Hand-over after the visit to an elevator maker.

They need a line that glues stiffening ribs to folded steel wall panels for lift cars. They do it on trestles now, and bond quality varies. They expect to equip several plants, so plan on 12 lines a year.

**The work**
- Panels are 1.2 mm sheet, 2,175 × 480 or 2,320 × 450 mm, up to 12 kg.
- Ribs are hat sections 110 × 28 × 2,070 mm, about 3 kg, with a 50 mm crown that takes the glue.
- The glue supplier asks for at least 3 kN over the rib.
- Glue comes in 200 litre drums to ISO 15750, 571 mm bore.

**Targets**
- One panel a minute, with two people at the line.
- At least 70 panels and 70 ribs in stock, brought by fork truck.
- Panels handled between 850 and 1,150 mm above the floor.
- Floor space 14 × 8.5 m; the line itself no more than 7.5 t empty.
- Supply: 400 V three-phase, 20 kW in all, and air at 6 bar.

**Loading end**
It must also accept their heavier tools later: interface ISO 9409-1-125-6-M10, 165 kg including the tool. They want spare parts and service for the whole line from us, this end included.

**Safety**
Nobody may reach a moving machine or the closing press. They will check against ISO 13855, ISO 13857 and ISO 13854. Trucks must get at the stock without anyone dismantling guards.

**Our side**
We build special machines, with our own machining, fabrication, moulding and assembly shops, and suppliers for castings, forgings, gears, sheet work, plastics, rubber, electronics, drives and finishing.

## Design

**What sets the size**

The work is light but long: a panel weighs 12 kg and measures 2.3 m. Stock, glue, handwork and pressing must overlap to reach one panel a minute. The 165 kg tool load sizes only the loading end.

**Loading from four stacks**

Four stacks of 20 panels stand on two pallets. A portal over them would put posts where the trucks drive. A six-axis arm on a 360 mm pedestal leaves the floor open. Its lower arm leans 76° at most, so the wrist centre reaches 312 + 1,075 × sin 76° + 1,300 = 2,655 mm from the first axis, and the farthest stack is 2,208 mm away. A bought arm would also do; we build ours because the customer wants our spares and service. Servos, cycloidal reducers and mitre gears are bought.

Six 265 N cups hold a 115 N panel, nearly fourteen times its weight.

**Torque, joint by joint**

- J1 turns about a vertical axis and only accelerates the arm. It has the same servo as J2 and J3, so that one spare serves all three, and gives about 40 N m × 199 × 0.8 = 6.4 kN m.
- J2 would hold about 11 kN m at full reach, with estimated arm masses. Four nested springs pull 39 kN on a 199 mm lever and take off 7.7 kN m. The remaining 3.3 stands against 40 N m × 211 × 0.8 = 6.75 rated. With the lower arm only 30° forward and the forearm level, the springs take off just 2.4, and about 5.1 is left, which would bring a 30 N m servo right to its rating of 5.05.
- J3 holds about 4.1 kN m with the tool pointing down, against 40 N m × 201 × 0.8 = 6.4.
- J4 and J5 give 920 N m each, which is 165 kg at 0.57 m. J6 gives 460 N m, or 0.28 m off its axis.

The reducers' own bearings carry the links. At J2, twelve M16 screws at 130 kN hold 12 × 130 × 0.2 × 0.062 = 19.3 kN m by friction, against a 13.4 kN m peak.

The three wrist motors sit behind the elbow and drive concentric shafts, which keeps their 40 kg off the forearm's tip.

**Gluing a rib that moves**

Valves could travel along the panel, but their hoses would travel too. Instead the rib runs under two fixed valves that lay beads on its crown, 33 mm apart. Rollers 254 mm apart keep about eight under it, and cones inside the hat centre it.

A two-axis gantry feeds this track from a magazine of 4 × 23 ribs. Two magnets of 180 N lift a 31 N rib. The lift gives 800 N for about 30 kg, and the picker 230 N for about 8 kg. Two air cylinders then push the rib over skid bars to the operators. They give 100 N each, or 120 at 6 bar. One alone stays under the 150 N we allow for an open moving part; the two together do not.

**Belts, then a square turn**

One long belt would tie loading to pressing. Two sections of 3,280 mm run separately, each with four belts and one 0.37 kW gearmotor. Its 55 N m pulls 1,100 N at the 50 mm pulley radius; two panels need about 70 N.

Operators turn the rib onto the panel beyond the press, and the belts back it under. A third belt section would carry finished panels straight on, but make the line about 14.7 m long. So a shuttle takes each panel to a roller table, where it leaves endways. Two acetal bars run outside the belts and into two gaps between the rollers. Lowered, they lie 7 mm under the rollers' tops; raised 75 mm, they stand 30 mm above the belts.

**Pressing over belts**

Four 50 mm cylinders give 4 × 1,963 mm² × 0.5 MPa = 3.9 kN through five pads. The panel overhangs the outer belts by about 640 mm, so acetal-faced anvils back the two outer pads. The pads meet the rib 12 mm before the stroke ends, which leaves room for the bridge to give.

**Making twelve a year**

The arm's links are hollow and carry bearing seats, so they are sand cast with cores and then machined. That asks for 1 to 2° of draft and about 4 mm of stock. They are cast iron, except the gear case of ductile iron, whose tongue holds the forearm to the elbow. Welded links would need many plates and stress relief.

Frames are sawn S235 box tube with laser-cut plates, welded and painted; tube keeps the mass down. Spur gears are hobbed from 42CrMo4. Belts slide on acetal. Folded guards and routed polycarbonate need no tooling of their own.

**Open sides, closed press**

Mesh with gates would have to be opened for every pallet. Open frames leave the trucks a way in, and seven laser scanners stop the zone that somebody enters. It restarts only from outside.

The press is shut in by four light curtains and clear sheets above and below. The curtains stand at least 280 mm from the pads, where we work out 240 to ISO 13855. Both operators hold a button to close it. The pushers' sliders stop 25 mm short of their end caps, as ISO 13854 asks for fingers.

**Cables and hoses**

The robot's harness takes J1's turn in a flat spiral 1,800 mm long, then climbs through the hollow lower arm. Free loops cross J2, J3 and J5. Coiled leads follow the picker. The glue hoses hang in loops, because two-stage rams lift the pump clear of the drum. At the upper stage they lift about 94 kg, 0.9 kN, with 1.95 kN.

**Assembly and service**

Frames are welded and painted first. The pedestal is anchored, then turret, reducer and base go on as one unit, followed by lower arm, balancer, elbow, forearm and wrist. Two jack screws hold the balancer's springs back while its pins go in or out. Conveyors are levelled and their belts spliced in place. Wiring follows, and the stop circuit is proved before any position is taught. Each gear room has a grease nipple and a drain. After a crash at J1's stop, the slider with its folded tube is replaced.

**Check against the brief**

- One panel a minute: to be tested. The rib's run alone takes 3,630 / 293 = 12.4 s; handwork and pressing time are open. With light curtains at the operators' places, gluing can overlap with pressing but not with the handwork, which keeps at most 60 − 12.4 = 47.6 s.
- Two people: each has a place at one end of the bridge; whether two keep up depends on the handwork time.
- Panel and rib sizes: met. A pallet of 2,330 × 1,320 mm takes two stacks of either panel, the bridge's legs stand 2,790 mm apart inside, and the press beam is as long as the rib.
- Stock: met, 80 panels and 92 ribs.
- Working height: met, 962 to 1,030 mm. Ribs, however, wait at 1,540 mm, which is high for short operators; they need a step, of 150 mm at most to keep the belts' top 850 above it.
- Floor space: met, 12.3 × 7.3 m over the scanners and gantry feet. The robot's controller and the scanners' outer fields lie outside this, and still have to be fitted into the 1.7 m of length and 1.2 m of width left.
- Mass: estimated at 6.5 t; to be weighed.
- Press force: met, 3.9 kN at 5 bar. The middle pad presses between two belts 365 mm apart, where the rib bridges the gap; the bond there is to be tested.
- Drum: met, follower of 571 mm.
- Supply: 400 V and 6 bar met. The 20 kW is to be tested, since the motors' ratings add up to 28.9 kW but do not peak together. First their loads have to be summed over the cycle; above 20, the robot must accelerate more gently.
- Tool interface: met. The 165 kg is missed until the reducers' ratings are checked. Stretched level with its centre 0.3 m ahead of the flange, the tool asks about 5.9 kN m of J2 and 4.9 of J3, where 30 N m servos would give 5.05 and 4.8. With a tenth on top, because the arm's masses are estimated, that makes 6.5 and 5.4, and the 40 N m servos give 6.75 and 6.4. J5 holds 165 × 9.81 × 0.515 m = 0.83 kN m of its 0.92, to which the wrist's own weight is still to be added. At 40 N m, J3's servo is about 7 kg heavier, which adds only 0.04 kN m to J2. Before release the reducers' ratings have to be checked against the same loads.
- Spares and service: met, as the arm is our own build.
- Truck access: missed for tall trucks. The bays are open, but a top rail crosses them with 1,940 mm of headroom, which the customer's trucks must pass. Many fork trucks are taller, so before release the rail has to rise above the tallest one the customer names.
- Safety standards: distances at the press and the pushers' end caps met on paper, also to ISO 13857, which asks 120 mm behind the 15 mm slot under the curtains and gets 280; the scanners' fields depend on stopping times, which are to be measured.
- No reach to moving machines: missed at the belts, the rib track above them and the rib pushers, which stay open to the operators; the pushers rely on their low force, though the two together put up to 240 N on a rib. Before release, light curtains at the operators' places have to stop all three before a hand gets there, with covers where nobody works; their distances are to be worked out to ISO 13855, and each reach in costs waiting time.

One more thin margin: at J6's peak its small mitre gears see 9.9 N m of their 11. J5's peak is limited to 2,240 N m in the robot's controller, which puts 2,240 / (117 × 0.8) = 23.9 N m on large mitre gears rated for 24; 2,300 would put 24.6 on them. The 0.8 is assumed, so there is no real margin: either the efficiency is confirmed or the peak comes down further. J4 keeps its 2,300, as it drives no mitre gears. Three changes are not in the model yet: it still has the top rail at 1,940 mm, and lacks the step for short operators and the operators' light curtains and covers.

design.py (build123d, millimetres) builds the pieces and their assembly, and ends with product, the parts list, where each made piece names the folder of its shop programs. Part 1 of 8:

FILE: design.py
"""Gluing and assembly line for elevator wall panels: loading robot, belts, rib gantry, glue and press bridge, shuttle and roller table."""
import math
from collections import defaultdict, namedtuple
from contextlib import contextmanager
from functools import cache
from itertools import accumulate

from build123d import *


# The robot's first axis stands on the origin; panels travel along +x.

# Materials and finishes
STEEL, SHEET, SHAFT, GEAR_STEEL, IRON = "mild steel S235", "steel DC01", "steel C45", "alloy steel 42CrMo4", "cast iron"
DUCTILE_IRON, GLAZING = "ductile iron", "PC"
SHAFTING, STRONG_STEEL, BRONZE = "hardened shaft steel", "structural steel S355", "phosphor bronze"  # shafting comes ground to h6, solid or hollow
ALUMINIUM, EXTRUSION, SPRING_STEEL, PLYWOOD, POLYMER, LAMINATE = "aluminium 6061-T6", "aluminium 6063-T6", "spring steel", "plywood", "acetal (POM)", "FR4"
YELLOW, STRAW, BLACK, GREY, SLATE = "#e6dc0a paint", "#e4dc62 paint", "#141414 paint", "#b4b4c8 paint", "#585858 paint"
BLUE, CYAN, CRIMSON, WHITE, LILAC, BRIGHT = "#2428d8 paint", "#40e0e0 paint", "#b01048 paint", "#f0f8fa paint", "#c0c0f0 paint", "bright steel"

# Standard sizes
PITCH = {3: 0.5, 4: 0.7, 5: 0.8, 6: 1, 8: 1.25, 10: 1.5, 12: 1.75, 16: 2, 20: 2.5}
CLEAR = {3: 3.4, 4: 4.5, 5: 5.5, 6: 6.6, 8: 9, 10: 11, 12: 13.5, 16: 17.5, 20: 22}
HEAD = {3: (5.5, 2.5), 4: (7, 3), 5: (8.5, 4), 6: (10, 5), 8: (13, 6), 10: (16, 8), 12: (18, 10), 16: (24, 14), 20: (30, 17)}  # ISO 4762: diameter, key
KEYS = {12: (4, 4, 2.5, 14), 24: (8, 7, 4, 25), 25: (5, 5, 3, 12), 35: (10, 8, 5, 40), 40: (5, 5, 3, 12), 100: (10, 8, 5, 16)}  # shaft: width, height, sunk, length
BEARINGS = {"6001": (12, 28, 8, 17.1), "6205": (25, 52, 15, 33.6), "6808": (40, 52, 7, 44), "6008": (40, 68, 15, 49), "6010": (50, 80, 16, 60)}  # bore, outside, width, inner ring
TUBE_CORNER = 1.5  # EN 10210 hollow sections: outer radius over wall
SINK = {4: 8.96, 8: 17.92, 16: 33.6}  # ISO 10642: head diameter
BUTTON_HEAD = (9.5, 2.75, 3.8, 3)  # ISO 7380 M5: diameter, height, crown, key
TIGHT, PLAY, EDGE, STOCK, DRAFT = 0.04, 0.05, 0.5, 4, 2  # interference, running play a side, lead-in, machining stock, degrees
DOWEL_FIT = 0.02  # a dowel's hole is reamed so much under it in one piece, and over it in the other
DOWEL_SLOT, DOWEL_ROOM = 2, 0.75  # beside a pilot or a close dowel, one dowel sits in a slot that points there, and any others have room all round
SPOT_FACE, EDGE_BREAK = (14, 2), 0.25  # under a plug or nipple in a cast skin; on the cut edges of large plates that a hand meets
SLIP = 0.03  # a keyed hub slides on by hand, in the wrist wet with retaining compound, up to its snap ring or shoulder
SNAP_RINGS = {12: (11.4, 1, 1.3), 25: (24.2, 1.2, 1.75), 40: (39, 1.5, 2.3)}  # series SW; shaft: groove, thickness, radial width
BORE_RING, RING_PLAY, RING_LAND, SHIM = (29.4, 1.2, 2.9), 0.1, 3, (18, 12, 0.5)  # DIN 472 for a 28 bore; in a groove; shaft beyond a hub; DIN 988
BIG_BUFFER, SMALL_BUFFER, BUFFER_H, BUFFER_STUD = 40, 30, 20, 10  # polyurethane, on a stud M8
Gear = namedtuple("Gear", "module teeth width bore hub hub_d socket journal keyed backlash fit shoulder", defaults=(0, 0, 0, 0, True, 0.15, SLIP, 0))
EAST, WEST, NORTH, SOUTH, UP, DOWN = (Vector(v) for v in ((1, 0, 0), (-1, 0, 0), (0, 1, 0), (0, -1, 0), (0, 0, 1), (0, 0, -1)))
FLIP = Rot(180, 0, 0)
STANDING, HANGING = (Align.CENTER, Align.CENTER, Align.MIN), (Align.CENTER, Align.CENTER, Align.MAX)

# Robot: links and pose. Each link has x forward, y to the left and z up.
PEDESTAL_H, SHOULDER_X, SHOULDER_Z, LOWER_ARM, ELBOW_RISE, FOREARM, WRIST = 360, 312, 670, 1075, 225, 1280, 215
POSE = {"J1": -55.5, "J2": -17, "J3": 17, "J4": 0, "J5": 90, "J6": -7}
LIMITS = {"J1": (-180, 180), "J2": (-60, 76), "J3": (-190, 80), "J4": (-360, 360), "J5": (-125, 125), "J6": (-360, 360)}  # J3 against the lower arm

# Pedestal
PEDESTAL, PEDESTAL_T, PEDESTAL_LEGS, PEDESTAL_TUBE = 900, 25, 670, (100, 100, 10)
PEDESTAL_FOOT, PEDESTAL_ANCHORS, PEDESTAL_CAP = (300, 300, 20), 230, (200, 200, 20)
PEDESTAL_LEG_H = PEDESTAL_H - PEDESTAL_T - PEDESTAL_FOOT[2] - PEDESTAL_CAP[2]
PEDESTAL_SCREWS = ((70, 0), (35, 35), (0, 70))  # about a leg, outward
GUSSET = (85, 190, 10)

# Servos and reducers, catalogue sizes. Their screws are of class 12.9, and the flanges and covers of the gear rooms are set in sealant
Servo = namedtuple("Servo", "side flange length pilot pcd screw shaft shaft_l")
BIG_SERVO, SMALL_SERVO = Servo(174, 18, 260, 114.3, 200, 12, 35, 55), Servo(130, 12, 210, 110, 145, 8, 24, 40)
Reducer = namedtuple("Reducer", "rim body pcd screw count flange length spigot carrier out_pcd out_screw out_angles pilot input gears ratio dowel dowel_pcd dowel_angles")
TEN = (*range(60, 121, 15), *range(240, 301, 15))
DOWEL_L = {10: 20, 16: 40}
# At each output the pilot centres the link and one dowel clocks it; the others bear if a crash makes the flange slip. On degreased faces (friction 0.2) the screws,
# drawn to 130 kN (M16) and 30 kN (M8, M10), hold 39000 N m at J1, 19300 at J2 and J3, 3900 at J4 and J5 and 2200 at J6: 1.4 times the peak at least
J1_REDUCER = Reducer(470, 410, 440, 12, 16, 24, 50, 30, 370, 250, 16, tuple(range(15, 360, 30)), 120, 100, 14, 46, 16, 320, (0, 180))
J2_REDUCER = Reducer(370, 310, 340, 12, 16, 24, 42, 40, 270, 124, 16, tuple(range(0, 360, 30)), 80, 50, 16, 211, 16, 200, (45, 135, 225, 315))
J3_REDUCER = Reducer(325, 270, 298, 12, 16, 24, 42, 40, 236, 124, 16, tuple(range(0, 360, 30)), 80, 50, 16, 201, 16, 200, (45, 135, 225, 315))
WRIST_REDUCER = Reducer(200, 165, 183, 8, 8, 30, 45, 20, 150, 132, 8, TEN, 70, 52, 10, 81, 10, 132, (30, 150, 210, 330))
J6_REDUCER = Reducer(186, 156, 174, 6, 8, 26, 40, 14, 144, 125, 10, tuple(range(30, 360, 60)), 80, 24, 8, 101, 10, 125, (0,))
ISO_FLANGE = (160, 8)  # ISO 9409-1-125-6-M10: rim 160 h8, recess 80 H7, dowel hole 10 H7

# Base and turret
BASE, BASE_FOOT, BASE_H, BASE_ROOF, BASE_BOX_X = 620, 36, 225, 36, -430
BASE_SCREWS = [(sx * a, sy * b) for sx in (-1, 1) for sy in (-1, 1) for a, b in ((275, 215), (215, 275))]
CONNECTOR, CONNECTOR_HOLES, CONNECTOR_Z = (110, 80, 40), (94, 64), 80
TURRET_Z = BASE_H + J1_REDUCER.length
J1_MOTOR_Y, J1_MOTOR_Z, CENTRE_GEAR_Z = -160, 500, TURRET_Z + 50
CENTRE_GEAR = Gear(2.5, 104, 20, 100, fit=-TIGHT)
J1_PINION = Gear(2.5, 24, 22, 35, 148, 50, 45, 16)
PINION_SLEEVE, PINION_SLEEVE_RIM, CENTRE_TUBE, CENTRE_TUBE_Z, CENTRE_HEAD, J1_SEAL = (92, 144), 24, (70, 60), (200, 386), (80, 16), (110, 12)
BASE_DOWELS, BASE_BOX_H = ((245, 245), (-245, -245)), 170
J1_DRAIN_R, J1_DRAIN_Z, DRAIN_BOSS, DRAIN_BOSS_AT = 168, 208, (40, 40, 50), (0, 196, 170)  # J1's grease goes in at the turret, down through the reducer and out by the base
DRAIN_SEAT_Y, DRAIN_SEAT_Z, DRAIN_CUT = 212.5, 198, (40, 50, 23)  # the boss is milled flat for its plug
# J1's stop: the turret's dog shoves a slider along a rod, whose buffer meets a wall 2 degrees past either end of the range. In a crash the tube behind
# the buffer folds and is replaced: with the slider's friction 75 kN over 76 mm, which takes the 5.7 kJ of rated load, reach and speed
STOP_X, STOP_ROD_D, STOP_ROD_Z, STOP_THROW, STOP_SCREWS, STOP_DOWELS, DOG_W = -310, 40, 54, 55, (100, 228), 120, 64
STOP_HUB, STOP_NOSE, STOP_WALL, CRUSH_TUBE, CRUSH_END_T, STOP_RING_T = 70, (76, 68, 25), (90, 84, 25), (60, 2.5, 105), 5, 10
STOP_REACH = STOP_HUB / 2 + CRUSH_TUBE[2] + CRUSH_END_T
STOP_ROD_L = 2 * (STOP_THROW + STOP_REACH + STOP_RING_T)
STOP_FOOT = (134, STOP_ROD_L + 2 * STOP_WALL[2] + 20, 20)
OVERRUN = 2  # degrees from the end of a range to its buffer
J2_MOTOR_Y, J2_CASE_Y, CHEEK_Y, CHEEK_T, CRADLE_Z = -60, 60, 352, 25, 380
HARNESS_Y, HARNESS_Z = -48, (408, 438, 468)  # where the cables leave the turret, each by a grommet of its own
HARNESS, HARNESS_GUIDE_L = ((10, (15, -13)), (10, (8, 14)), (18, (-12, -7))), 30  # J1's cable, J2's and the trunk: diameter, place in the centre tube
TRUNK_D, CLAMP_REACH, CLAMP_STUD = HARNESS[2][0], 140, 15  # the trunk's clamps stand off beside the J2 and J3 motors
CHEEK_SCREWS, CHEEK_DOWELS = (-166, -92, -18, 56), (-200, 90)
CHEEK_PAD, CHEEK_PAD_AT, CHEEK_PAD_HOLES = (95, 45, 8), (-55, 520), 50  # for a fork-lift bracket

# Balancer
BALANCER_Y, TRUNNION_X, CRANK, PIVOT_D, BUSH = 200, -290, 200, 25, (32, 25, 25)
PIN_HEAD, TRUNNION_PCD, CRANK_PIN_L = (64, 10), 46, 126  # four screws hold each trunnion's head down, and a snap ring keeps the crank pin in
CRANK_RING = RING_LAND - CRANK_PIN_L
CAN_D, CAN_BORE, CAN_REAR, CAN_FLOOR, CAN_FRONT, CAN_BOSS, CAN_PCD = 280, 240, -185, 228, 290, 151, 260
CAN_LUG, CAN_LUG_SPAN = (44, 56), 140
JACK_SPAN, JACK_PLUG_L, CAP_H = 90, 12, 26  # two screws M12 x 60 in the cap jack the piston in 15, so that the pins go in and out unloaded; plugs take their place
ROD_D, ROD_L, EYE_L, PISTON_T = 35, 480, 70, 30
Coil = namedtuple("Coil", "outer wire active_coils")
# Four nested springs, preset to EN 13906-1 and wound by turns right and left, 148 N/mm together and preloaded to 11.7 kN: they take 7700 N m off J2 at full reach
COILS, SPRING_FREE = {"Outer": Coil(234, 22, 4.5), "Middle": Coil(186, 18, 5.6), "Inner": Coil(146, 15, 7.5), "Core": Coil(112, 12, 10)}, 455
SPRING_WIRE = "61SiCr7, 1800 MPa"  # EN 10089; the springs are hardened, tempered and shot-peened
CRANK_PIN = Vector(SHOULDER_X - CRANK * math.cos(math.radians(POSE["J2"])), BALANCER_Y, SHOULDER_Z + CRANK * math.sin(math.radians(POSE["J2"])))
TRUNNION = Vector(TRUNNION_X, BALANCER_Y, SHOULDER_Z)
ROD_START = (CRANK_PIN - TRUNNION).length - EYE_L - ROD_L
SPRING_L = CAN_FLOOR - ROD_START

# Lower arm: x along it, z to its back. Rows at its creases: x, y0, y1, z0, z1
ARM_ROWS = [(0, 118, 240, -135, 135), (160, 112, 284, -152, 112), (300, 106, 298, -136, 102), (480, 100, 340, -118, 100),
            (680, 156, 352, -106, 100), (820, 214, 356, -102, 102), (880, 256, 352, -104, 104), (930, 264, 344, -106, 106), (1075, 272, 330, -110, 110)]
ARM_WALL, ARM_CORNER, ARM_WINDOWS, ARM_WINDOW_D, ARM_WINDOW_Y = 16, 10, (350, 780), 64, (112, 206)  # hollow and cable windows
J3_CASE_Y, J3_MOTOR_Y = 215, 36
ARM_HUBS = ((0, J2_CASE_Y + J2_REDUCER.length, 264), (LOWER_ARM, J3_CASE_Y + J3_REDUCER.length, 350))  # x, inner face, cover seat
HUB_WEB, HUB_POCKET, COVER_D, COVER_PCD, COVER_T = 36, 184, 214, 200, 4

# Elbow, wrist gear case and forearm, from J3 along the forearm
ELBOW_FACE, CASE_REAR, CASE_FRONT, MOTOR_PLATE_T, FOREARM_END = 190, 150, 280, 20, 1015
CASE_OUTLINE = [(100, -145), (100, -100), (145, -55), (145, 125), (125, 145), (-125, 145), (-145, 125), (-145, -125), (-125, -145)]
CASE_SCREWS = [(y, z) for y in (-28, 68) for z in (-178, -272)]
PLATE_SCREWS = ((0, 126), (0, -126), (116, -10), (-126, 0), (82, -126))
CASE_DOWELS, PLATE_DOWELS, FOREARM_DOWELS = ((-28, -225), (68, -225)), ((-112, 0), (112, -55)), (190, (90, 270))
FOREARM_PCD, FOREARM_FLANGE, FOREARM_PADS = 148, 22, (135, 300, 470)
WRIST_MOTORS = {"J4": (45, 199), "J5": (135, 178), "J6": (225, 154)}  # angle about the forearm, gear plane
WRIST_WHEELS = {"J4": Gear(2, 60, 15, 40), "J5": Gear(2, 60, 15, 25), "J6": Gear(2, 48, 15, 12)}
PINION_START = CASE_REAR - MOTOR_PLATE_T + 6
WRIST_MOTOR_R, CASE_BEARING_X, PINION_SCREW_Z = 100, 222, 9
WRIST_PINIONS = {name: Gear(2, WRIST_MOTOR_R - WRIST_WHEELS[name].teeth, 15, 24, plane - PINION_START, 42) for name, (_, plane) in WRIST_MOTORS.items()}
J4_SEAL, SEAL_PLATE, SEAL_PLATE_DEPTH = (62, 10), (130, 14), 50  # they close J4's gear room off from the forearm's bore

# Wrist, from J5
APEX, IDLER_X, J5_CASE_Y, CHAMBER_Y, WRIST_COVER_Y, WRIST_FLANGE = 176, -96, -125, -159, -201, 18
J4_FACE, LINK_Y = FOREARM_END + WRIST_REDUCER.length - FOREARM, -J5_CASE_Y - WRIST_REDUCER.length
SIDE_PLANES, CROSS_BEARINGS = {"J5": 162, "J6": 183}, (84, 144)
SIDE_PINIONS = {"J5": Gear(2, 36, 14, 25), "J6": Gear(2, 36, 14, 12)}
SIDE_WHEELS = {"J5": Gear(2, 52, 14, 40), "J6": Gear(2, 52, 14, 12)}
IDLER, IDLER_PIN_START, IDLER_PIN_SEAT, IDLER_COLLAR_D = Gear(2, 44, 14, 28, keyed=False, fit=-0.02, shoulder=2.5), 133, 12.03, 16  # its seat is P6
WRIST_COVER_SCREWS = ((88, 0), (30, 84), (30, -84), (-96, 66), (-96, -66), (-208, 39), (-208, -39))
LINK_COVER, LINK_COVER_X, LINK_COVER_HOLES, LINK_SINK = (190, 100, 3), 35, (160, 64), 42
LINK_WALL_X, BEARING_CAP, BEARING_CAP_PCD = (27, 76), (80, 12), 66
Mitre = namedtuple("Mitre", "module teeth toe bore face seat shoulder_d shoulder hub_d end")  # lengths from the apex
# From the small pair to the flange the ratio is 146: J6's peak puts 9.9 N m on it at 80 % efficiency
BIG_BEVEL, SMALL_BEVEL, TOOL_BEVEL = Mitre(2, 24, 17, 25, 35, 37, 43, 33, 40.01, 51), Mitre(2, 16, 9.5, 12, 11, 16, 22, 26, 24, 31), Mitre(2, 24, 17, 12, 19, 19, 32, 31, 25.01, 46)
KEY_INSET, NEEDLE, NEEDLE_SEAT, THRUST, STEADY_L, COLLAR_L = 8, (16, 12, 10), 15.98, (26, 12, 4), 16, 8
SPRING_WASHER, SPRING_WASHER_H = (24, 12.5, 0.5), 2  # free height 3: its 85 N keep the long J6 shaft on its front thrust bearing, warm or cold
Shaft = namedtuple("Shaft", "d bore start end keys rings")  # the middle of each key, and the nearer face of each snap ring
APEX_X = FOREARM - APEX


def ringed(d, start, end):
    """The snap rings on both sides of what lies from start to end."""
    return start - SNAP_RINGS[d][1], end


HUBS = {name: (plane, plane + WRIST_WHEELS[name].width) for name, (_, plane) in WRIST_MOTORS.items()}
SIDE_HUBS = {name: (plane, plane + SIDE_PINIONS[name].width) for name, plane in SIDE_PLANES.items()}
HUB_KEYS, SIDE_KEYS = ({name: sum(hub) / 2 for name, hub in hubs.items()} for hubs in (HUBS, SIDE_HUBS))
TUBE_END, CROSS_END, CROSS_RING = SIDE_HUBS["J5"][1] + RING_LAND, SIDE_HUBS["J6"][1] + RING_LAND, SIDE_HUBS["J6"][1] + SHIM[2]
J5_SUN, TOOL_RINGS = (LINK_Y + 8, WRIST_REDUCER.spigot + WRIST_REDUCER.gears - J5_CASE_Y), ringed(12, TOOL_BEVEL.face, TOOL_BEVEL.end)
DRIVE_SHAFTS = {
    "J4": Shaft(40, 28, HUBS["J4"][0] - RING_LAND, FOREARM_END, (HUB_KEYS["J4"], FOREARM_END - KEY_INSET), ringed(40, *HUBS["J4"])),
    "J5": Shaft(25, 15, HUBS["J5"][0] - RING_LAND, APEX_X - BIG_BEVEL.seat, (HUB_KEYS["J5"], APEX_X - BIG_BEVEL.seat - KEY_INSET), ringed(25, *HUBS["J5"])),
    "J6": Shaft(12, 0, HUBS["J6"][0] - RING_LAND, APEX_X - SMALL_BEVEL.face + RING_LAND, (HUB_KEYS["J6"], APEX_X - SMALL_BEVEL.seat - KEY_INSET), ringed(12, HUBS["J6"][0] - SHIM[2], APEX_X - SMALL_BEVEL.face)),
}
CROSS_SHAFTS = {
    "J5": Shaft(25, 15, BIG_BEVEL.seat, TUBE_END, (BIG_BEVEL.seat + KEY_INSET, SIDE_KEYS["J5"]), (CROSS_BEARINGS[0] - SNAP_RINGS[25][1], *ringed(25, *SIDE_HUBS["J5"]))),
    "J6": Shaft(12, 0, SMALL_BEVEL.face - RING_LAND, CROSS_END, (SMALL_BEVEL.seat + KEY_INSET, SIDE_KEYS["J6"]), ringed(12, SMALL_BEVEL.face, CROSS_RING)),
}
QUILL = Shaft(40, NEEDLE_SEAT, J5_SUN[0] - RING_LAND, TUBE_END, (sum(J5_SUN) / 2, SIDE_KEYS["J5"]), (*ringed(40, *J5_SUN), *ringed(40, *SIDE_HUBS["J5"])))
COLLAR_Z = QUILL.start - THRUST[2] - COLLAR_L
QUILL_SHAFT = Shaft(12, 0, TOOL_BEVEL.face - RING_LAND, CROSS_END, (TOOL_BEVEL.seat + KEY_INSET, SIDE_KEYS["J6"]), (*TOOL_RINGS, *ringed(12, COLLAR_Z, CROSS_RING)))
TOOL_SHAFT_END, SHAFT_BUSH = 180, (30, 25 + 2 * PLAY, 20)
TOOL_SHAFT = Shaft(12, 0, TOOL_BEVEL.face - RING_LAND, TOOL_SHAFT_END, (TOOL_BEVEL.seat + KEY_INSET, TOOL_SHAFT_END - KEY_INSET), TOOL_RINGS)
BEARING_SEATS = {size: outside - 0.02 for size, (_, outside, *_) in BEARINGS.items()}  # N7
BEVEL_SEAT = BEARINGS["6808"][1] + 0.03  # G7: the wrist housing slides over this ring

# Gripper, down from the flange
SPACER_H, GRIPPER_PLATE, GRIPPER_L, GRIPPER_W, GRIPPER_RAIL = 80, (400, 260, 15), 1400, 220, 40
GRIPPER_SCREWS, CUP_X, CUP_BAR, CUP_SPAN, CUP_DROP = (-170, 170), (-640, 0, 640), (60, 260, 15), 160, 150
EJECTOR_X, EJECTOR, GAUGE_X = 450, (120, 70, 70), 560

# Box tubes: width, height, wall
T40, T60, T80, T60X80, T150, FENCE_TUBE = (40, 40, 4), (60, 60, 6), (80, 80, 8), (60, 80, 6), (150, 150, 12), (60, 60, 4)

# Fences: open frames, watched by laser scanners
FENCE_H, FENCE_LOW, FENCE_GATE_Z = 2000, 215, 1130
CELL_X, CELL_Y, STORE_X, STORE_Y = (-2840, -1185, 1555, 2275), (-1255, 2635), (3285, 4465), (-4100, -1255)
ANCHOR_LUG = (50, 40, 8)  # at the foot of each post and leg, shimmed level on an anchor M12

# Safety devices, each on a plate that is welded to a post
DEVICE_PLATE, DEVICE_HOLES, STATION, SCANNER, SCANNER_Z = (40, 130, 8), 110, (68, 90, 50), 80, 110
CURTAIN, CURTAIN_X, CURTAIN_Z = (30, 420), 29, 1214  # from 4 above the belts; it stands 280 from the press pads, where ISO 13855 asks 240
CORNER_REACH, CORNER_T, TABLE_SCANNER_Z = 60, 10, 150  # on a post's corner a scanner looks along both sides of the fence
# Clear sheets shut the press in from below and above; the slot of 15 under the curtains lies 280 from the pads, where ISO 13857 asks 120
GLAZING_T, PRESS_DECK_X, PRESS_DECK_SCREWS, PRESS_DECK_OUT, LEG_NOTCH, ROOF_GAP, ROOF_SCREW_INSET = 6, (4900, 5700), (5130, 5670), 70, 42, 10, 165
SIGHT_HOLE = 22  # in a deck, in line with a sensor, which would take the glossy sheet for a panel

# Work: width, height, lip, length
SHEET_T, BEND_R = 1.2, 1.5
STACK_PANEL, LINE_PANEL, RIB, RIB_CROWN = (480, 34, 14, 2175), (450, 25, 14, 2320), (110, 28, 30, 2070), 50
STACK_LAYERS, STACK_SPAN, RIB_LAYERS, PANEL_NOTCH = 20, 640, 23, (14, 22, 130)

# Roller tracks and pallets; a station's x runs along its tracks
TRACK_W, TRACK_H, TRACK_T, TRACK_FLANGE, TRACK_ROLLER_D, TRACK_TOP = 340, 160, 5, 14, 60, 170
TRACK_STOP, TRACK_STOP_Z, LATCH_SOCKET, LATCH_PIN = (80, 130, 12), 192, (25, 25, 2), (20, 100, 30, 110)  # the load stands between buffers and drop pins
STOP_ROOM = BUFFER_H + TRACK_STOP[2] + TRACK_T
PALLET_PLACES = (Pos(-1835, 480), Pos(125, 1805) * Rot(0, 0, -90))
PALLET_TRACK_L, PALLET_TRACK_SPAN, PALLET_ROLLERS, TRACK_COVER_T, COVER_GAP = 1520, 1996, 5, 2, 1
PALLET_W, PALLET_L, DECK_T, DECK_SCREWS = 1320, 2330, 25, (440, 2250)
PALLET_TRACK_X = (PALLET_W - PALLET_TRACK_L) / 2 + STOP_ROOM
PALLET_TOP, PALLET_LEG_H, PALLET_LEG_SPAN, FORK_SPAN, LATCH_X = TRACK_TOP + T80[1] + DECK_T, 240, 1300, 960, -560

# Rib magazine
MAGAZINE_AT, MAGAZINE_W, MAGAZINE_L, MAGAZINE_DECK_T, MAGAZINE_H = Pos(4020, -2745), 740, 2320, 3, 1040
MAGAZINE_TRACK_L, MAGAZINE_TRACK_SPAN, MAGAZINE_ROLLERS, MAGAZINE_GUIDE, MAGAZINE_PLAY = 980, 2280, 8, (50, 10), 3
MAGAZINE_TRACK_X = (MAGAZINE_W - MAGAZINE_TRACK_L) / 2 + STOP_ROOM
UPRIGHT_PITCH, UPRIGHT_SPAN, FORK_TUBE, FORK_TUBE_Y, RIB_STACK_Y = 174, 1660, (120, 80, 4), (-570, 440), -1115
MAGAZINE_TOP = TRACK_TOP + T40[1] + MAGAZINE_DECK_T

# Drive parts that the conveyors share, catalogue sizes
LINE_SHAFT_D, LINE_KEY, SET_SCREW_L = 25, (8, 7, 4, 25), 10
GEARBOX, GEARMOTOR_L, GEARMOTOR_PCD, GEARMOTOR_PILOT, GEARMOTOR_SHAFT_L = 100, 230, 104, 50, 42
SPROCKET_D, SPROCKET_L, SPROCKET_Z, TOOTH_W, CHAIN, CHAIN_GAP = 56.6, 28, 12, 7.2, (16, 8.5), 18  # 08B-1, 16 teeth
DRIVE_CENTRES, TABLE_PITCH, RIB_ROLLER_PITCH = ((links - 16) * 12.7 / 2 for links in (50, 48, 56))
CHAIN_Z = SPROCKET_Z + SPROCKET_L - TOOTH_W / 2
BRACKET_X, BRACKET_NOSE, BRACKET_EDGE, BRACKET_T, CHAIN_TAKE_UP, KEY_SLIDE = (60, 280), -66, 108.5, 10, 6, 52
GUARD_T, GUARD_X, TRACK_DRIVE_GUARD_X, GUARD_END, GUARD_SCREWS = 2, (-42, 265), (45, 265), (91, 37), ((90, 64), (220, 64))
SENSOR_HOLE, SENSOR_TAB, SENSOR_TAB_REACH = 12.5, (40, 30, 8), 25  # sensors M12 x 1 to IEC 60947-5-2, between two nuts
PILLOW_H, PILLOW_BOLTS, PILLOW_FOOT, PAD = 36.5, 105, 15, (150, 44, 12)  # UCP205
OVAL_BOLTS, OVAL_T, INSERT = 99, 14, (33.7, 25, 34)  # UCFL205
FOOT_H, LEG_PLATE_T = 55, 15
LEG_Z = FOOT_H + LEG_PLATE_T
GUIDED, GUIDED_STROKE, GUIDED_NOSE, GUIDED_PLATE_HOLES, GUIDED_BASE_HOLES, GUIDED_SIDE_HOLES = (148, 64, 119), 75, 28, 90, (120, 44), (66, 70)

# Belt conveyor: two like sections, each from its tail pulley
BELT_TAILS, BELT_Y, BELT_L, BELT_TOP, BELT, STRANDS = (1420, 4880), 540, 3280, 1000, (45, 3), (-495, -205, 205, 495)
PULLEY_D, PULLEY_W, BELT_RAIL, BEARER, WEAR_STRIP_T, RAIL_INSET = 100, 46, (50, 80, 3), (50, 50, 3), 10, 70
BELT_GUIDE, BELT_GROOVE = (6, 4, 4), (8, 5, 5)  # a K6 guide under each belt runs in grooves of pulleys and wear strips: top, bottom, depth
PULLEY_Z, CHEEK_HALF = BELT_TOP - BELT[1] - PULLEY_D / 2, 36
BELT_FRAME_TOP, BELT_LEG_INSET, BELT_LOW_RAIL_Z, SIDE_T, TAKE_UP = PULLEY_Z - BRACKET_EDGE, 110, 180, 12, 12
STRAND_W = BELT_RAIL[0] + 2 * SIDE_T
HEAD_SHAFT_L, BELT_DRIVE_Y, SENSOR_REACH, SENSOR_Y = 2 * STRANDS[-1] + STRAND_W + 76, -116, 68, 40
PANELS_ON_BELTS, PANEL_Y = (1800, 6150), -622

# Roller table
TABLE_X, TABLE_Y, TABLE_ROLLER_Z, TABLE_ROLLER = (8310, 9235), (-935, 1690), 932, (60, 3)
TABLE_STATIONS = [-857 + TABLE_PITCH * k for k in range(13)]
TABLE_ROLLERS = [y for k, y in enumerate(TABLE_STATIONS) if k not in (3, 10)]  # the shuttle runs in the two gaps
TABLE_GUARD_Y, JOURNAL_KEY_Z = (TABLE_ROLLERS[0] - 50, TABLE_ROLLERS[0] + 2490), 86
TABLE_SPLITS, TABLE_LEGS, TABLE_POSTS, TABLE_GAP_LEG, TABLE_LOW_Z = ((TABLE_Y[0], -345), (-130, 1060), (1290, TABLE_Y[1])), (-705, 1470), (-90, 990), -405, 340
TABLE_TOP, TABLE_STOPS, TABLE_PANEL = TABLE_ROLLER_Z - PILLOW_H - PAD[2], (59, 867), (8660, -680)
TABLE_UNDERSIDE, ROLLER_INSET = TABLE_TOP - T60X80[1], 30

# Shuttle between the belts and the table
SHUTTLE_X, SHUTTLE_Y, SHUTTLE_TOP, SHUTTLE_LOW_Z, SHUTTLE_TIE_X = (7720, 9110), (-245, 1205), 530, 265, 8675
SHUTTLE_HOME, SHUTTLE_TRAVEL, SHUTTLE_PULLEYS, SHUTTLE_PULLEY_D, SHUTTLE_BELT, SHUTTLE_BELT_Y = 7912, 750, (7740, 9035), 53, (25, 3), 58
SHUTTLE_OVERRUN, SHUTTLE_LEAD, IDLER_TAKE_UP = 10, 170, 8  # to the buffers; 17 teeth AT10; each way
SHUTTLE_SHAFT_Z, SHUTTLE_SHAFT_L = SHUTTLE_TOP + PAD[2] + PILLOW_H, SHUTTLE_Y[1] - SHUTTLE_Y[0] + 190
GUIDE_RAIL, GUIDE_BLOCK, GUIDE_BLOCK_HOLES, GUIDE_PITCH = (23, 22), (84, 48, 40), 35, 120  # profile rail, size 25
CARRIAGE, BELT_CLAMP, BELT_CLAMP_X, LIFT_BAR, LIFT_BAR_RAMP, LIFT_BAR_TOP = (220, 170, 15), (60, 50, 20), -70, (450, 40, 25), 12, 955
CARRIAGE_TOP, LIFT_Z = SHUTTLE_TOP + GUIDE_BLOCK[2] + CARRIAGE[2], LIFT_BAR_TOP - LIFT_BAR[2] - GUIDED_NOSE

# Rib track
RIB_TRACK_X, RIB_TRACK_Y, RIB_TRACK_TOP, RIB_TRACK_LEGS, RIB_TRACK_LOW_Z = (4675, 4910), (-4032, 1958), 1490, (-4002, -1505), 180
RIB_ROLLER_D, RIB_ROLLER_Z, RIB_AXLE, LUG, LUG_X, LUG_HOLE_Z = 50, 1520, (12, 206), (60, 45, 8), 4688, 12
RIB_ROLLERS = [RIB_TRACK_LEGS[0] + T60[0] / 2 + BRACKET_EDGE + RIB_ROLLER_PITCH * k for k in range(23)]
RIB_SPROCKETS, RIB_X, RIBS_ON_TRACK, RIB_READY_X = (28, 46), 4824, (-3680, -50), 5520
RIB_GUIDE, RIB_GUIDE_Z, RIB_STOP = (45, 17, 86, 18), 1481, (130, 140, 10)  # cones inside the rib's hat centre it, and a plate halts it at the pushers
RIB_GUIDES, RIB_SENSORS = [y + RIB_ROLLER_PITCH / 2 for y in RIB_ROLLERS[1:14:2]], (-1650, 1830)
TRACK_GUARD, TRACK_GUARD_ROLLERS, TRACK_GUARD_LEAD = (62, 72), 8, 190  # width, height; rollers to a length; ahead of the first
PORTAL_POST, PORTAL_TOP, VALVE_PLATE, VALVE_Z, VALVE, VALVE_HOLES, NOZZLE_GAP = (40, 60, 3), 1900, (295, 120, 8), 1680, (32, 36, 130), 70, 5

# Bridge over the belts
BRIDGE_X, BRIDGE_Y, BRIDGE_BAYS, BRIDGE_LEVELS = (4970, 5625), (-860, 1990), (-150, 1280), (200, 930, 1230, RIB_TRACK_TOP - 30)
SKID, SKID_X, SKID_Y = (40, 50, 3), (4752, 5655), (-390, 630, 1650)
PUSHER_Y, PUSHER, PUSHER_SLIDER, PUSHER_CAP, PUSHER_REACH, PUSHER_FEET = (100, 1905), (50, 28), (110, 56, 14), 25, 135, 66
PUSHER_STROKE = RIB_READY_X - RIB_X + 14  # drawn back, the fingers stand 15 clear of the rib
PUSHER_X = RIB_READY_X - RIB[0] / 2 + PUSHER_REACH
FINGER_GAP = 25  # ISO 13854: between a pusher's slider and its end caps
PRESS_X, PRESS_Y, PRESS_PITCH, PRESS_PLATE, PRESS_PAD = 5320, 530, 460, (200, 240, 10), (200, 150, 15)
PRESS_BEAM, PAD_PLATE_T = (80, 40, 5), 6
ANVIL, ANVIL_L, ANVIL_FACE_T, ANVIL_SCREWS = (60, 30, 3), 415, 8, 100  # faced with acetal, 2 below the belts
PRESS_STATIONS = [PRESS_Y + (k - 2.5) * PRESS_PITCH for k in range(6)]  # the inner four carry cylinders
PRESS_SENSOR_X, PRESS_SENSOR_Y = PRESS_X - LINE_PANEL[0] / 2, [PRESS_Y + side * ((3 * PRESS_PITCH + PRESS_PLATE[1]) / 2 + SENSOR_TAB_REACH) for side in (-1, 1)]  # they see a panel's edge as its middle comes under the pads
PRESS_TOP = BRIDGE_LEVELS[2] + T60[1] / 2 + T40[1]
ANVIL_Y = [y - T60[0] / 2 for y in ((BRIDGE_Y[0] + BRIDGE_BAYS[0]) / 2, BRIDGE_BAYS[1])]
PRESS_DECK_Z, PRESS_ROOF_Z, RISER = PULLEY_Z + CHEEK_HALF, RIB_TRACK_TOP - 24, (BRIDGE_X[0] + 45, BRIDGE_Y[0] + 75)  # hoses and leads rise at the last

# Gantry
GANTRY_X, GANTRY_POSTS, GANTRY_BEAM_Y, GANTRY_Z, ARM_Y, ARM_START = 5360, (-4367, -1178), (-4470, -1075), 1875, -2755, 4400
GANTRY_FOOT, GANTRY_CAP, GANTRY_CAP_HOLES, GANTRY_GUSSET = (300, 300, 15), (240, 190, 12), (200, 140), (70, 220, 10)
SPLICE_T, SPLICE_ON_BEAM, SPLICE_ON_ARM = 12, (90, 230), (80, 90)
SPLICE_ARM_X = -T150[0]
MODULE, MODULE_CARRIAGE, MODULE_CARRIAGE_HOLES, MODULE_ENDS, MODULE_SERVO_X, MODULE_SERVO = (1050, 80), (160, 80, 15), (130, 50), (40, 106), 997, (70, 120)
MODULE_BACK_HOLES, MODULE_SIDE_HOLES = (280, 580, 880), (130, 730)
TRAVEL_START, HOIST_X, HOIST_Z, CROSS_PLATE_T, CABLE_TAB_Z = 4170, 4450, 1170, 15, 2132
TRAVEL_Y = ARM_Y - (T150[0] + MODULE[1]) / 2
CROSS_Y = TRAVEL_Y - MODULE[1] / 2 - MODULE_CARRIAGE[2]
HOIST_Y = CROSS_Y - CROSS_PLATE_T - MODULE_CARRIAGE[2] - MODULE[1] / 2
PICKER, PICKER_ROD, PICKER_STROKE, PICKER_OUT, PICKER_Z = (50, 80, 800), 36, 700, 213, 1200
MAGNET, MAGNET_X, MAGNET_Y, REACH_STROKE = (40, 75), -120, (-80, 420), 360  # from the rod; a slide takes them out to the two far stacks, and all four are emptied layer by layer

# Drum pump
PUMP_AT, PUMP_BASE, RAM_SPAN, RAM_D, RAM_H, RAM_ROD_D, RAM_STROKE = Pos(5980, -1570), (700, 1120, 20), 886, 75, 820, 28, 480
RAM_BORES, RAM_SLEEVE_D, RAM_FLOOR, PUMP_ANCHORS = (68, 50), 56, 250, (620, 1040)  # two stages lift the follower 90 over a drum to ISO 15750
CROSSBAR, CROSSBAR_L, CROSSBAR_Z, TIE_SPAN, TIE_D, FOLLOWER_D, FOLLOWER_Z, AIR_MOTOR_TOP = (40, 80, 4), 960, 1110, 440, 20, 571, (30, 60, 175), 905

# Line cabinet, from the middle of its door's lower edge
CABINET_AT, CABINET, CABINET_LIP, CABINET_T = Pos(5295, BRIDGE_Y[0] - T60[0] / 2, BRIDGE_LEVELS[0] + T60[1] / 2), (530, 210, 510), 26, 3
DOOR_SCREWS, BUTTONS, BUTTON_D = (502, 420), ((-110, 150), (10, 190), (130, 190)), 22
LOCK, LOCK_AT, LOCK_DROP, LOCK_DEPTH, TONGUE = (28, 90, 8), (220, 40), 25, 10, (32, 18, 3)  # a swing handle
ENTRY, ENTRY_SLOT, ENTRY_SCREWS, ENTRY_Y = (440, 60, 8), (396, 44), (420, 40), 93
ENTRY_ROWS = ((12, 18, 22, -13), (6.5, 26, 15, 3), (6.5, 26, 15, 15))  # a grommet for each cable: bore, count, pitch, row
DIN_RAIL, DIN_RAIL_L, DIN_RAIL_Z, DIN_SCREW_INSET = (35, 7.5, 1), 470, (372, 185), 15  # EN 60715 top-hat rail
UNIT_GAPS = (10, 4, 4)  # on each rail; the drives also have 50 free above and below them
BRANCH_RAIL_L, BRANCH_RAIL_AT, ISOLATOR, ISOLATOR_AT = 240, (115, 62), (40, 50), (232, 30)
CABINET_RAILS = [*((DIN_RAIL_L, 0, z) for z in DIN_RAIL_Z), (BRANCH_RAIL_L, *BRANCH_RAIL_AT)]
BOARD, BOARD_AT, SPACER_L = (200, 70, 1.6), (-130, 66), 10
BOARD_HOLES = [*((x, y) for x in (-96, 96) for y in (-31, 31)), *((x, -12) for x in (-58.5, -13.5, 16.5, 61.5))]  # at the corners, and behind the sensors' terminals
BOARD_TERMINALS = {"board supply": (-40, 26), "board outputs": (12, 26), **{f"board input {k}": (15 * k - 99, -25) for k in range(1, 13)}}
FILTER, FILTER_HOLES, FILTER_CUT, FILTER_Y, FILTER_Z, FILTER_DEPTHS = 130, 114, 100, 135, (85, 425), (55, 22)  # on the right wall: the fan below, the outlet above


# Places

def facing(point, normal, x=None):
    """A place whose z points along the normal."""
    return Plane(point, x or (NORTH if abs(normal.X) > 0.9 else EAST), normal).location


def level(point, normal):
    """A place whose z lies level and whose y points up."""
    return facing(point, normal, UP.cross(normal))


def on(frame, places):
    return [frame * place for place in places]


def both(span, middle=0):
    return middle - span / 2, middle + span / 2


def spread(count):
    return [360 * (k + 0.5) / count for k in range(count)]


def ring(pcd, angles, z=0):
    return [Rot(0, 0, angle) * Pos(pcd / 2, 0, z) for angle in angles]


def grid(dx, dy, z=0):
    """The corners of a rectangle; two places if one side is 0."""
    return [Pos(x, y, z) for x in sorted({-dx / 2, dx / 2}) for y in sorted({-dy / 2, dy / 2})]


def under(places):
    return [place * FLIP for place in places]


def axis_of(place):
    return Plane(place).z_dir


# Features, each added to the part that is being built

def drilled(places, d, depth):
    with Locations(*places):
        Cylinder(d / 2, depth, align=HANGING, mode=Mode.SUBTRACT)


def tapped(places, m, depth, blind=True):
    drilled(places, m, depth)
    if blind:
        drilled(places, m - PITCH[m], depth + 3 * PITCH[m])


def dowelled(places, d, tight):
    """Reamed holes that take half of a dowel."""
    drilled(places, d - DOWEL_FIT if tight else d + DOWEL_FIT, DOWEL_L[d] / 2 + 1)


def spot_faced(places):
    """Each place lies on the cut floor."""
    disc(SPOT_FACE[0], 0, SPOT_FACE[1] + 1, places, Mode.SUBTRACT)


def broken_edges(plate):
    """Breaks a plate's outline and its large cut-outs on both faces."""
    wires = [wire for face in plate.faces().filter_by(Plane.XY) for wire in face.wires() if wire.length > 200]
    chamfer([edge for wire in wires for edge in wire.edges()], EDGE_BREAK)


def grease_ways(places, depth):
    """A gear room's inlet and its drain, each tapped M6."""
    tapped(places, 6, 10, blind=False)
    drilled(places, 6 - PITCH[6], depth)


def countersunk(places, m, depth):
    with Locations(*places):
        CounterSinkHole(CLEAR[m] / 2, SINK[m] / 2 + 0.2, depth, 90)


def slab(length, width, thickness, corner=0):
    with BuildSketch(mode=Mode.PRIVATE) as outline:
        RectangleRounded(length, width, corner) if corner else Rectangle(length, width)
    extrude(outline.sketch, thickness)


def block(x, y, z, mode=Mode.ADD):
    """A box between two values on each axis."""
    with Locations((x[0], y[0], z[0])):
        Box(x[1] - x[0], y[1] - y[0], z[1] - z[0], align=Align.MIN, mode=mode)


def disc(d, start, end, places=(Pos(),), mode=Mode.ADD):
    with Locations(*[place * Pos(0, 0, start) for place in places]):
        Cylinder(d / 2, end - start, align=STANDING, mode=mode)


def outline_of(points):
    with BuildSketch(mode=Mode.PRIVATE) as outline:
        with BuildLine():
            Polyline(*points, close=True)
        make_face()
    return outline.sketch


def prism(points, height, place=Pos(), draft=0, mode=Mode.ADD):
    extrude(place * outline_of(points), height, dir=axis_of(place), taper=draft, mode=mode)


def revolved(points, place=Pos(), mode=Mode.ADD):
    """A body from (radius, z) points."""
    revolve(place * (Plane.XZ * outline_of(points)), Axis(place.position, axis_of(place)), mode=mode)


def octagon(length, width, corner):
    x, y = length / 2, width / 2
    return [(x, y - corner), (x - corner, y), (corner - x, y), (-x, y - corner), (-x, corner - y), (corner - x, -y), (x - corner, -y), (x, corner - y)]


def turned(outside, bore=(), start=0):
    """Steps of (diameter, length) up from start, with lead-in chamfers at both ends."""
    def chain(steps, way):
        levels = list(accumulate((length for _, length in steps), initial=start))
        points = [(d / 2, z) for (d, _), a, b in zip(steps, levels, levels[1:]) for z in (a, b)]
        (r0, z0), (r1, z1) = points[0], points[-1]
        return ([(r0 - way * EDGE, z0), (r0, z0 + EDGE)] if r0 else [points[0]]) + points[1:-1] + ([(r1, z1 - EDGE), (r1 - way * EDGE, z1)] if r1 else [points[-1]])
    inside = chain(bore or [(0, sum(length for _, length in outside))], -1)
    revolved(chain(outside, 1) + inside[::-1])


def box_tube(width, height, wall, length):
    with BuildSketch(mode=Mode.PRIVATE) as section:
        RectangleRounded(width, height, TUBE_CORNER * wall)
        RectangleRounded(width - 2 * wall, height - 2 * wall, (TUBE_CORNER - 1) * wall, mode=Mode.SUBTRACT)
    extrude(section.sketch, length)


def keyseat(d, z, mode=Mode.SUBTRACT, key=None):
    """A DIN 6885 keyseat on the +x side of a shaft; added, it is the key that a bought shaft comes with."""
    width, height, sunk, length = key or KEYS[d]
    with BuildSketch(Plane((d / 2 - sunk, 0, z), UP, EAST), mode=Mode.PRIVATE) as slot:
        SlotOverall(length, width - TIGHT / 2)
    extrude(slot.sketch, height, mode=mode)


def keyway(d, start, end, key=None):
    width, height, sunk, _ = key or KEYS[d]
    block((0, d / 2 + height - sunk + 0.2), (-width / 2, width / 2), (start, end), Mode.SUBTRACT)


def dowel_slot(place, d):
    """It lies along the place's x, and takes half of a dowel closely between its flanks."""
    return place, d + DOWEL_FIT, DOWEL_L[d] / 2 + 1


def machined(seats=(), flats=(), slots=()):
    """Takes the stock off. A seat is (floor, diameter, height, cored diameter), a flat (floor, length, width, height), a slot (mouth, width, depth)."""
    for place, length, width, height in flats:
        with Locations(place):
            Box(length, width, height, align=STANDING, mode=Mode.SUBTRACT)
    for place, d, height, _ in seats:
        disc(d, 0, height, [place], Mode.SUBTRACT)
    for place, width, depth in slots:
        with BuildSketch(Plane(place), mode=Mode.PRIVATE) as slot:
            SlotCenterToCenter(DOWEL_SLOT, width)
        extrude(slot.sketch, -depth, mode=Mode.SUBTRACT)


def roofed(place, reach, stock=5):
    """Trims a face that lies along the pull (the place's y) to its stock, with one degree of draft each way."""
    low = stock - reach * math.tan(math.radians(1))
    prism([(-reach, low), (0, stock), (reach, low), (reach, 20), (-reach, 20)], 2 * reach, place * facing((-reach, 0, 0), EAST), mode=Mode.SUBTRACT)


def gear_seat(gear):
    return gear.bore + gear.fit


def gear_blank(gear):
    tip, length = gear.module * (gear.teeth + 2), gear.hub + gear.width
    with BuildPart() as blank:
        bore = [(gear_seat(gear), gear.socket + 4), (CLEAR[12], length - gear.socket - 16), (20, 12)] if gear.socket else [(gear_seat(gear), length)]
        if gear.shoulder:
            bore = [(round(gear.bore) - 4, gear.shoulder), (gear_seat(gear), length - gear.shoulder)]
        hub = [(gear.hub_d - 1, gear.hub - gear.journal - 6), (gear.hub_d + 0.01, gear.journal), (gear.hub_d + 3, 6)] if gear.journal else [(gear.hub_d, gear.hub)]
        turned(hub * bool(gear.hub) + [(tip, gear.width)], bore)
    return blank.part


def spur_gear(gear):
    """Involute teeth of 20 degrees; a tooth and the keyway lie on +x."""
    pitch_r = gear.module * gear.teeth / 2
    base, root, tip = pitch_r * math.cos(math.radians(20)), pitch_r - 1.25 * gear.module, pitch_r + gear.module
    involute = lambda r: math.sqrt(max(r / base, 1) ** 2 - 1) - math.acos(min(base / r, 1))
    half_gap = lambda r: (math.pi * gear.module / 2 + gear.backlash) / (2 * pitch_r) - involute(pitch_r) + involute(r)
    radii = [root, max(base, root + 0.3 * gear.module), pitch_r, tip + 0.3]
    flanks = [[(r * math.cos(half_gap(r)), side * r * math.sin(half_gap(r))) for r in radii] for side in (1, -1)]
    with BuildSketch() as gap:
        with BuildLine():
            for flank in flanks:
                Line(*flank[:2])
                ThreePointArc(*flank[1:])
            for end in (0, -1):
                Line(flanks[0][end], flanks[1][end])
        make_face()
    blank = gear_blank(gear)
    with BuildPart() as wheel:
        add(blank)
        with BuildSketch(Plane.XY.offset(gear.hub)), PolarLocations(0, gear.teeth, 180 / gear.teeth):
            add(gap.sketch)
        extrude(amount=gear.width, mode=Mode.SUBTRACT)
        if gear.keyed:
            keyway(gear.bore, 0, gear.socket or gear.hub + gear.width)
    return wheel.part


def sleeve(outside, bore, length):
    with BuildPart() as part:
        disc(outside, 0, length)
        disc(bore, 0, length, mode=Mode.SUBTRACT)
    return part.part


def bearing_ring(size, outer):
    bore, outside, width, split = BEARINGS[size]
    return sleeve(outside, split + 2 * PLAY, width) if outer else sleeve(split, bore, width)


def parallel_key(width, height, _, length):
    with BuildPart() as key:
        with BuildSketch():
            SlotOverall(length, width)
        extrude(amount=height)
    return key.part


def pin(d, length):
    with BuildPart() as part:
        turned([(d, length)])
    return part.part


def make_dowel():
    return pin(10, DOWEL_L[10])


def make_large_dowel():
    return pin(16, DOWEL_L[16])


def buffer(d):
    with BuildPart() as part:
        turned([(8, BUFFER_STUD), (d, BUFFER_H)], start=-BUFFER_STUD)
    return part.part


def make_axis_buffer():
    return buffer(BIG_BUFFER)


def make_stop_buffer():
    return buffer(SMALL_BUFFER)


def make_grease_nipple():
    """DIN 71412 A, M6."""
    with BuildPart() as nipple:
        revolved([(0, -5), (3, -5), (3, 3), (2, 4), (2, 6), (3.25, 7.5), (2, 10), (0, 10)])
        with BuildSketch():
            RegularPolygon(3.5, 6, major_radius=False)
        extrude(amount=3)
    return nipple.part


def make_drain_plug():
    with BuildPart() as plug:
        turned([(6, 5), (10, 4)], start=-5)
        with BuildSketch(Plane.XY.offset(4)):
            RegularPolygon(1.5, 6, major_radius=False)
        extrude(amount=-3, mode=Mode.SUBTRACT)
    return plug.part

def flat_head_screw(m, length):
    """ISO 10642; the top of the head lies on z = 0."""
    with BuildPart() as screw:
        revolved([(0, 0), (SINK[m] / 2, 0), (m / 2, (m - SINK[m]) / 2), (m / 2, -length), (0, -length)])
        with BuildSketch():
            RegularPolygon(0.625 * m / 2, 6, major_radius=False)
        extrude(amount=-0.45 * m, mode=Mode.SUBTRACT)
    return screw.part


def make_screw(m, length):
    head, key = HEAD[m]
    with BuildPart() as screw:
        disc(m, -length, 0)
        disc(head, 0, m)
        with BuildSketch(Plane.XY.offset(m)):
            RegularPolygon(key / 2, 6, major_radius=False)
        extrude(amount=-0.55 * m, mode=Mode.SUBTRACT)
    return screw.part


def tube(section, length):
    with BuildPart() as part:
        box_tube(*section, length)
    return part.part


def plate(length, width, thickness, corner=0):
    with BuildPart() as part:
        slab(length, width, thickness, corner)
    return part.part


def dressed_plate(length, width, thickness):
    with BuildPart() as part:
        slab(length, width, thickness)
        broken_edges(part)
    return part.part


def folded_strip(corners, thickness, radius, length):
    """Sheet along z, folded at the corners of its centre line."""
    points = [Vector(corner) for corner in corners]
    normals = [UP.cross(b - a).normalized() for a, b in zip(points, points[1:])]
    mitres = [normals[0], *((a + b) / (1 + a.dot(b)) for a, b in zip(normals, normals[1:])), normals[-1]]
    sides = [[p + m * side * thickness / 2 for p, m in zip(points, mitres)] for side in (1, -1)]
    with BuildSketch(mode=Mode.PRIVATE) as section:
        with BuildLine():
            Polyline(*sides[0], *sides[1][::-1], close=True)
        make_face()
        for k in range(1, len(points) - 1):
            inner = normals[k - 1].cross(normals[k]).Z < 0
            for side, r in ((inner, radius), (not inner, radius + thickness)):
                fillet(section.vertices().sort_by_distance(sides[side][k])[0], r)
    extrude(section.sketch, length, dir=UP)


def belt_loop(pulley_d, centres, width, thickness):
    """An endless belt round pulleys at the origin and on +x."""
    with BuildPart() as belt:
        with BuildSketch(), Locations((centres / 2, 0)):
            SlotCenterToCenter(centres, pulley_d + 2 * thickness)
            SlotCenterToCenter(centres, pulley_d, mode=Mode.SUBTRACT)
        extrude(amount=width)
    return belt.part


# Pedestal

def pedestal_screws(z):
    return [Rot(0, 0, turn) * Pos(PEDESTAL_LEGS / 2 + x, PEDESTAL_LEGS / 2 + y, z) for turn in range(0, 360, 90) for x, y in PEDESTAL_SCREWS]


def make_pedestal_foot():
    with BuildPart() as foot:
        slab(*PEDESTAL_FOOT, 25)
        drilled(grid(PEDESTAL_ANCHORS, PEDESTAL_ANCHORS, PEDESTAL_FOOT[2]), CLEAR[20], PEDESTAL_FOOT[2])
    return foot.part


def make_pedestal_leg():
    with BuildPart() as leg:
        box_tube(*PEDESTAL_TUBE, PEDESTAL_LEG_H)
    return leg.part


def make_pedestal_tie():
    with BuildPart() as tie:
        box_tube(*PEDESTAL_TUBE, PEDESTAL_LEGS - PEDESTAL_TUBE[0])
    return tie.part


def make_pedestal_gusset():
    foot, height, thickness = GUSSET
    with BuildPart() as gusset:
        prism([(0, 0), (foot, 0), (foot, 15), (15, height), (0, height)], thickness)
    return gusset.part


def make_pedestal_cap():
    with BuildPart() as cap:
        slab(*PEDESTAL_CAP, 30)
        tapped([Pos(x, y, PEDESTAL_CAP[2]) for x, y in PEDESTAL_SCREWS], 16, PEDESTAL_CAP[2], blind=False)
    return cap.part


def make_pedestal_plate():
    with BuildPart() as plate:
        prism(octagon(PEDESTAL, PEDESTAL, 45), PEDESTAL_T)
        broken_edges(plate)
        countersunk(pedestal_screws(PEDESTAL_T), 16, PEDESTAL_T)
        tapped([Pos(x, y, PEDESTAL_T) for x, y in BASE_SCREWS], 20, PEDESTAL_T, blind=False)
        drilled([Pos(x, y, PEDESTAL_T) for x, y in BASE_DOWELS], 16 - DOWEL_FIT, PEDESTAL_T)
    return plate.part


def make_pedestal_screw():
    return flat_head_screw(16, 40)


# Servos: the flange seats on z = 0 and the shaft points to -z

def servo_holes(servo, z=0):
    return ring(servo.pcd, spread(4), z)


def shaft_end(servo):
    return [Pos(0, 0, -servo.shaft_l) * FLIP]


def servo_stator(servo):
    with BuildPart() as stator:
        prism(octagon(servo.side, servo.side, 10), servo.flange)
        prism(octagon(servo.side - 2, servo.side - 2, 0.3 * servo.side), servo.length)
        disc(servo.pilot - PLAY, -4, 0)
        disc(0.55 * servo.side, 25, servo.length - 60, mode=Mode.SUBTRACT)  # air gap
        disc(0.7 * servo.side, servo.length - 45, servo.length, mode=Mode.SUBTRACT)  # brake
        disc(servo.shaft + 2 * PLAY, -4, servo.length, mode=Mode.SUBTRACT)
        drilled(servo_holes(servo, servo.flange), CLEAR[servo.screw], servo.flange)
    return stator.part


def servo_rotor(servo):
    with BuildPart() as rotor:
        disc(servo.shaft, -servo.shaft_l, servo.length + 8)
        disc(0.55 * servo.side - 2, 25.1, servo.length - 60.1)
        keyseat(servo.shaft, 5 + KEYS[servo.shaft][3] / 2 - servo.shaft_l, Mode.ADD)
        drilled(shaft_end(servo), servo.screw, 28)
    return rotor.part


def servo_brake(servo):
    return sleeve(0.7 * servo.side, servo.shaft + 0.4, 45)


def servo_encoder(servo):
    r = 0.46 * servo.side
    with BuildPart() as cap:
        revolved([(20, 0), (r, 0), (r, 10), (r - 8, 18), (36, 18), (33, 40), (0, 40), (0, 12), (20, 12)])
        drilled(ring(2 * r - 30, spread(4), 18), 9, 5)
    return cap.part


def make_main_servo_stator():
    return servo_stator(BIG_SERVO)


def make_main_servo_rotor():
    return servo_rotor(BIG_SERVO)


def make_main_servo_brake():
    return servo_brake(BIG_SERVO)


def make_main_servo_encoder():
    return servo_encoder(BIG_SERVO)


def make_wrist_servo_stator():
    return servo_stator(SMALL_SERVO)


def make_wrist_servo_rotor():
    return servo_rotor(SMALL_SERVO)


def make_wrist_servo_brake():
    return servo_brake(SMALL_SERVO)


def make_wrist_servo_encoder():
    return servo_encoder(SMALL_SERVO)


# Cycloidal reducers: the case seats on z = 0, the carrier's face looks along +z and the motor is at -z

def case_holes(unit, z=0):
    return ring(unit.pcd, spread(unit.count), z)


def carrier_holes(unit, z=0):
    return ring(unit.out_pcd, unit.out_angles, z)


def carrier_dowels(unit, z=0):
    return ring(unit.dowel_pcd, unit.dowel_angles, z)


def clocking_slot(unit, face):
    """For a carrier's first dowel, in the face of the link that it carries."""
    return dowel_slot(face * carrier_dowels(unit)[0], unit.dowel)


def crash_dowel_holes(unit, face):
    drilled(on(face, carrier_dowels(unit)[1:]), unit.dowel + DOWEL_ROOM, DOWEL_L[unit.dowel] / 2 + 1)


def carrier_threads(unit):
    return threads_at(carrier_holes(unit, unit.length), unit.out_screw, 2 * unit.out_screw)


def reducer_seats(unit, place, cored=0):
    """The spigot's bore and the room for the spur gears, in the link that carries the case."""
    room = unit.spigot + unit.gears + 4
    return [(place * Pos(0, 0, -unit.spigot - 1), unit.body, unit.spigot + 1, cored and unit.body - 24), (place * Pos(0, 0, -room), unit.carrier - 6, room - unit.spigot, 0)]


def pin_ring(unit):
    return unit.body // 50


def reducer_case(unit, set_back=2):
    r, middle = unit.carrier / 2 + PLAY, (unit.length - unit.spigot) / 2
    with BuildPart() as case:
        turned([(unit.body - (4 if unit.body > 200 else 2) * PLAY, unit.spigot), (unit.rim, unit.flange), (unit.body - 2, unit.length - unit.flange - set_back)], start=-unit.spigot)
        revolved([(0, -unit.spigot), (r, -unit.spigot), (r, middle - 12), (r - pin_ring(unit), middle - 12), (r - pin_ring(unit), middle + 12), (r, middle + 12), (r, unit.length), (0, unit.length)], mode=Mode.SUBTRACT)  # pin ring between the main bearings
        drilled(case_holes(unit, unit.flange), CLEAR[unit.screw], unit.flange)
    return case.part


def reducer_carrier(unit):
    r, middle = unit.carrier / 2, (unit.length - unit.spigot) / 2
    planet = r - 7 - unit.input / 2
    cranks = ring(unit.input + planet + 1, spread(3))
    with BuildPart() as carrier:
        turned([(unit.carrier, unit.spigot + middle - 12 - PLAY), (unit.carrier - 2 * pin_ring(unit), 24 + 2 * PLAY), (unit.carrier, unit.length - middle - 12 - PLAY), (unit.pilot - PLAY, 4)], start=-unit.spigot)
        disc(planet, -unit.spigot - unit.gears, -unit.spigot - 2, cranks)  # three spur gears on the eccentric shafts
        disc(0.3 * planet, -unit.spigot - unit.gears - 2, -unit.spigot, cranks)
        disc(unit.input + 2 * PLAY, -unit.spigot, unit.length - 6, mode=Mode.SUBTRACT)
        disc(unit.input - 4, 0, unit.length + 4, mode=Mode.SUBTRACT)
        dowelled(carrier_dowels(unit, unit.length), unit.dowel, tight=True)
        disc(unit.input + 5, 2 - PLAY, 6 + PLAY, mode=Mode.SUBTRACT)
        drilled(carrier_holes(unit, unit.length), unit.out_screw, 2 * unit.out_screw)
    return carrier.part


def reducer_input(unit, start, bore, bore_end, tight=0):
    with BuildPart() as gear:
        disc(unit.input, start, unit.length - 8)
        disc(unit.input + 4, 2, 6)
        disc(bore - tight, start, bore_end, mode=Mode.SUBTRACT)
        if bore in KEYS:
            keyway(bore, start, bore_end)
        else:
            keyseat(unit.input, start + 10, Mode.ADD)
    return gear.part


def servo_input(unit, motor):
    """It slides on the servo's key, and a centre screw draws it against the shaft's end."""
    end = motor + BIG_SERVO.shaft_l
    blank = reducer_input(unit, motor + 6, BIG_SERVO.shaft, end, -TIGHT / 2)
    with BuildPart() as gear:
        add(blank)
        disc(CLEAR[12], end, end + 20, mode=Mode.SUBTRACT)
        disc(24, end + 20, unit.length, mode=Mode.SUBTRACT)
    return gear.part


def make_j1_reducer_case():
    return reducer_case(J1_REDUCER)


def make_j1_reducer_carrier():
    unit, body = J1_REDUCER, reducer_carrier(J1_REDUCER)
    with BuildPart() as carrier:
        add(body)
        drilled([Pos(0, -J1_DRAIN_R, unit.length)], 10, unit.length + unit.spigot)  # the grease's way past the discs to the output face
    return carrier.part


def make_j1_reducer_input():
    return reducer_input(J1_REDUCER, TURRET_Z - CENTRE_GEAR_Z - CENTRE_GEAR.width, 80, J1_REDUCER.length)


def make_j2_reducer_case():
    return reducer_case(J2_REDUCER)


def make_j2_reducer_carrier():
    return reducer_carrier(J2_REDUCER)


def make_j2_reducer_input():
    return servo_input(J2_REDUCER, J2_MOTOR_Y - J2_CASE_Y)


def make_j3_reducer_case():
    return reducer_case(J3_REDUCER)


def make_j3_reducer_carrier():
    return reducer_carrier(J3_REDUCER)


def make_j3_reducer_input():
    return servo_input(J3_REDUCER, J3_MOTOR_Y - J3_CASE_Y)


def make_wrist_reducer_case():
    return reducer_case(WRIST_REDUCER)
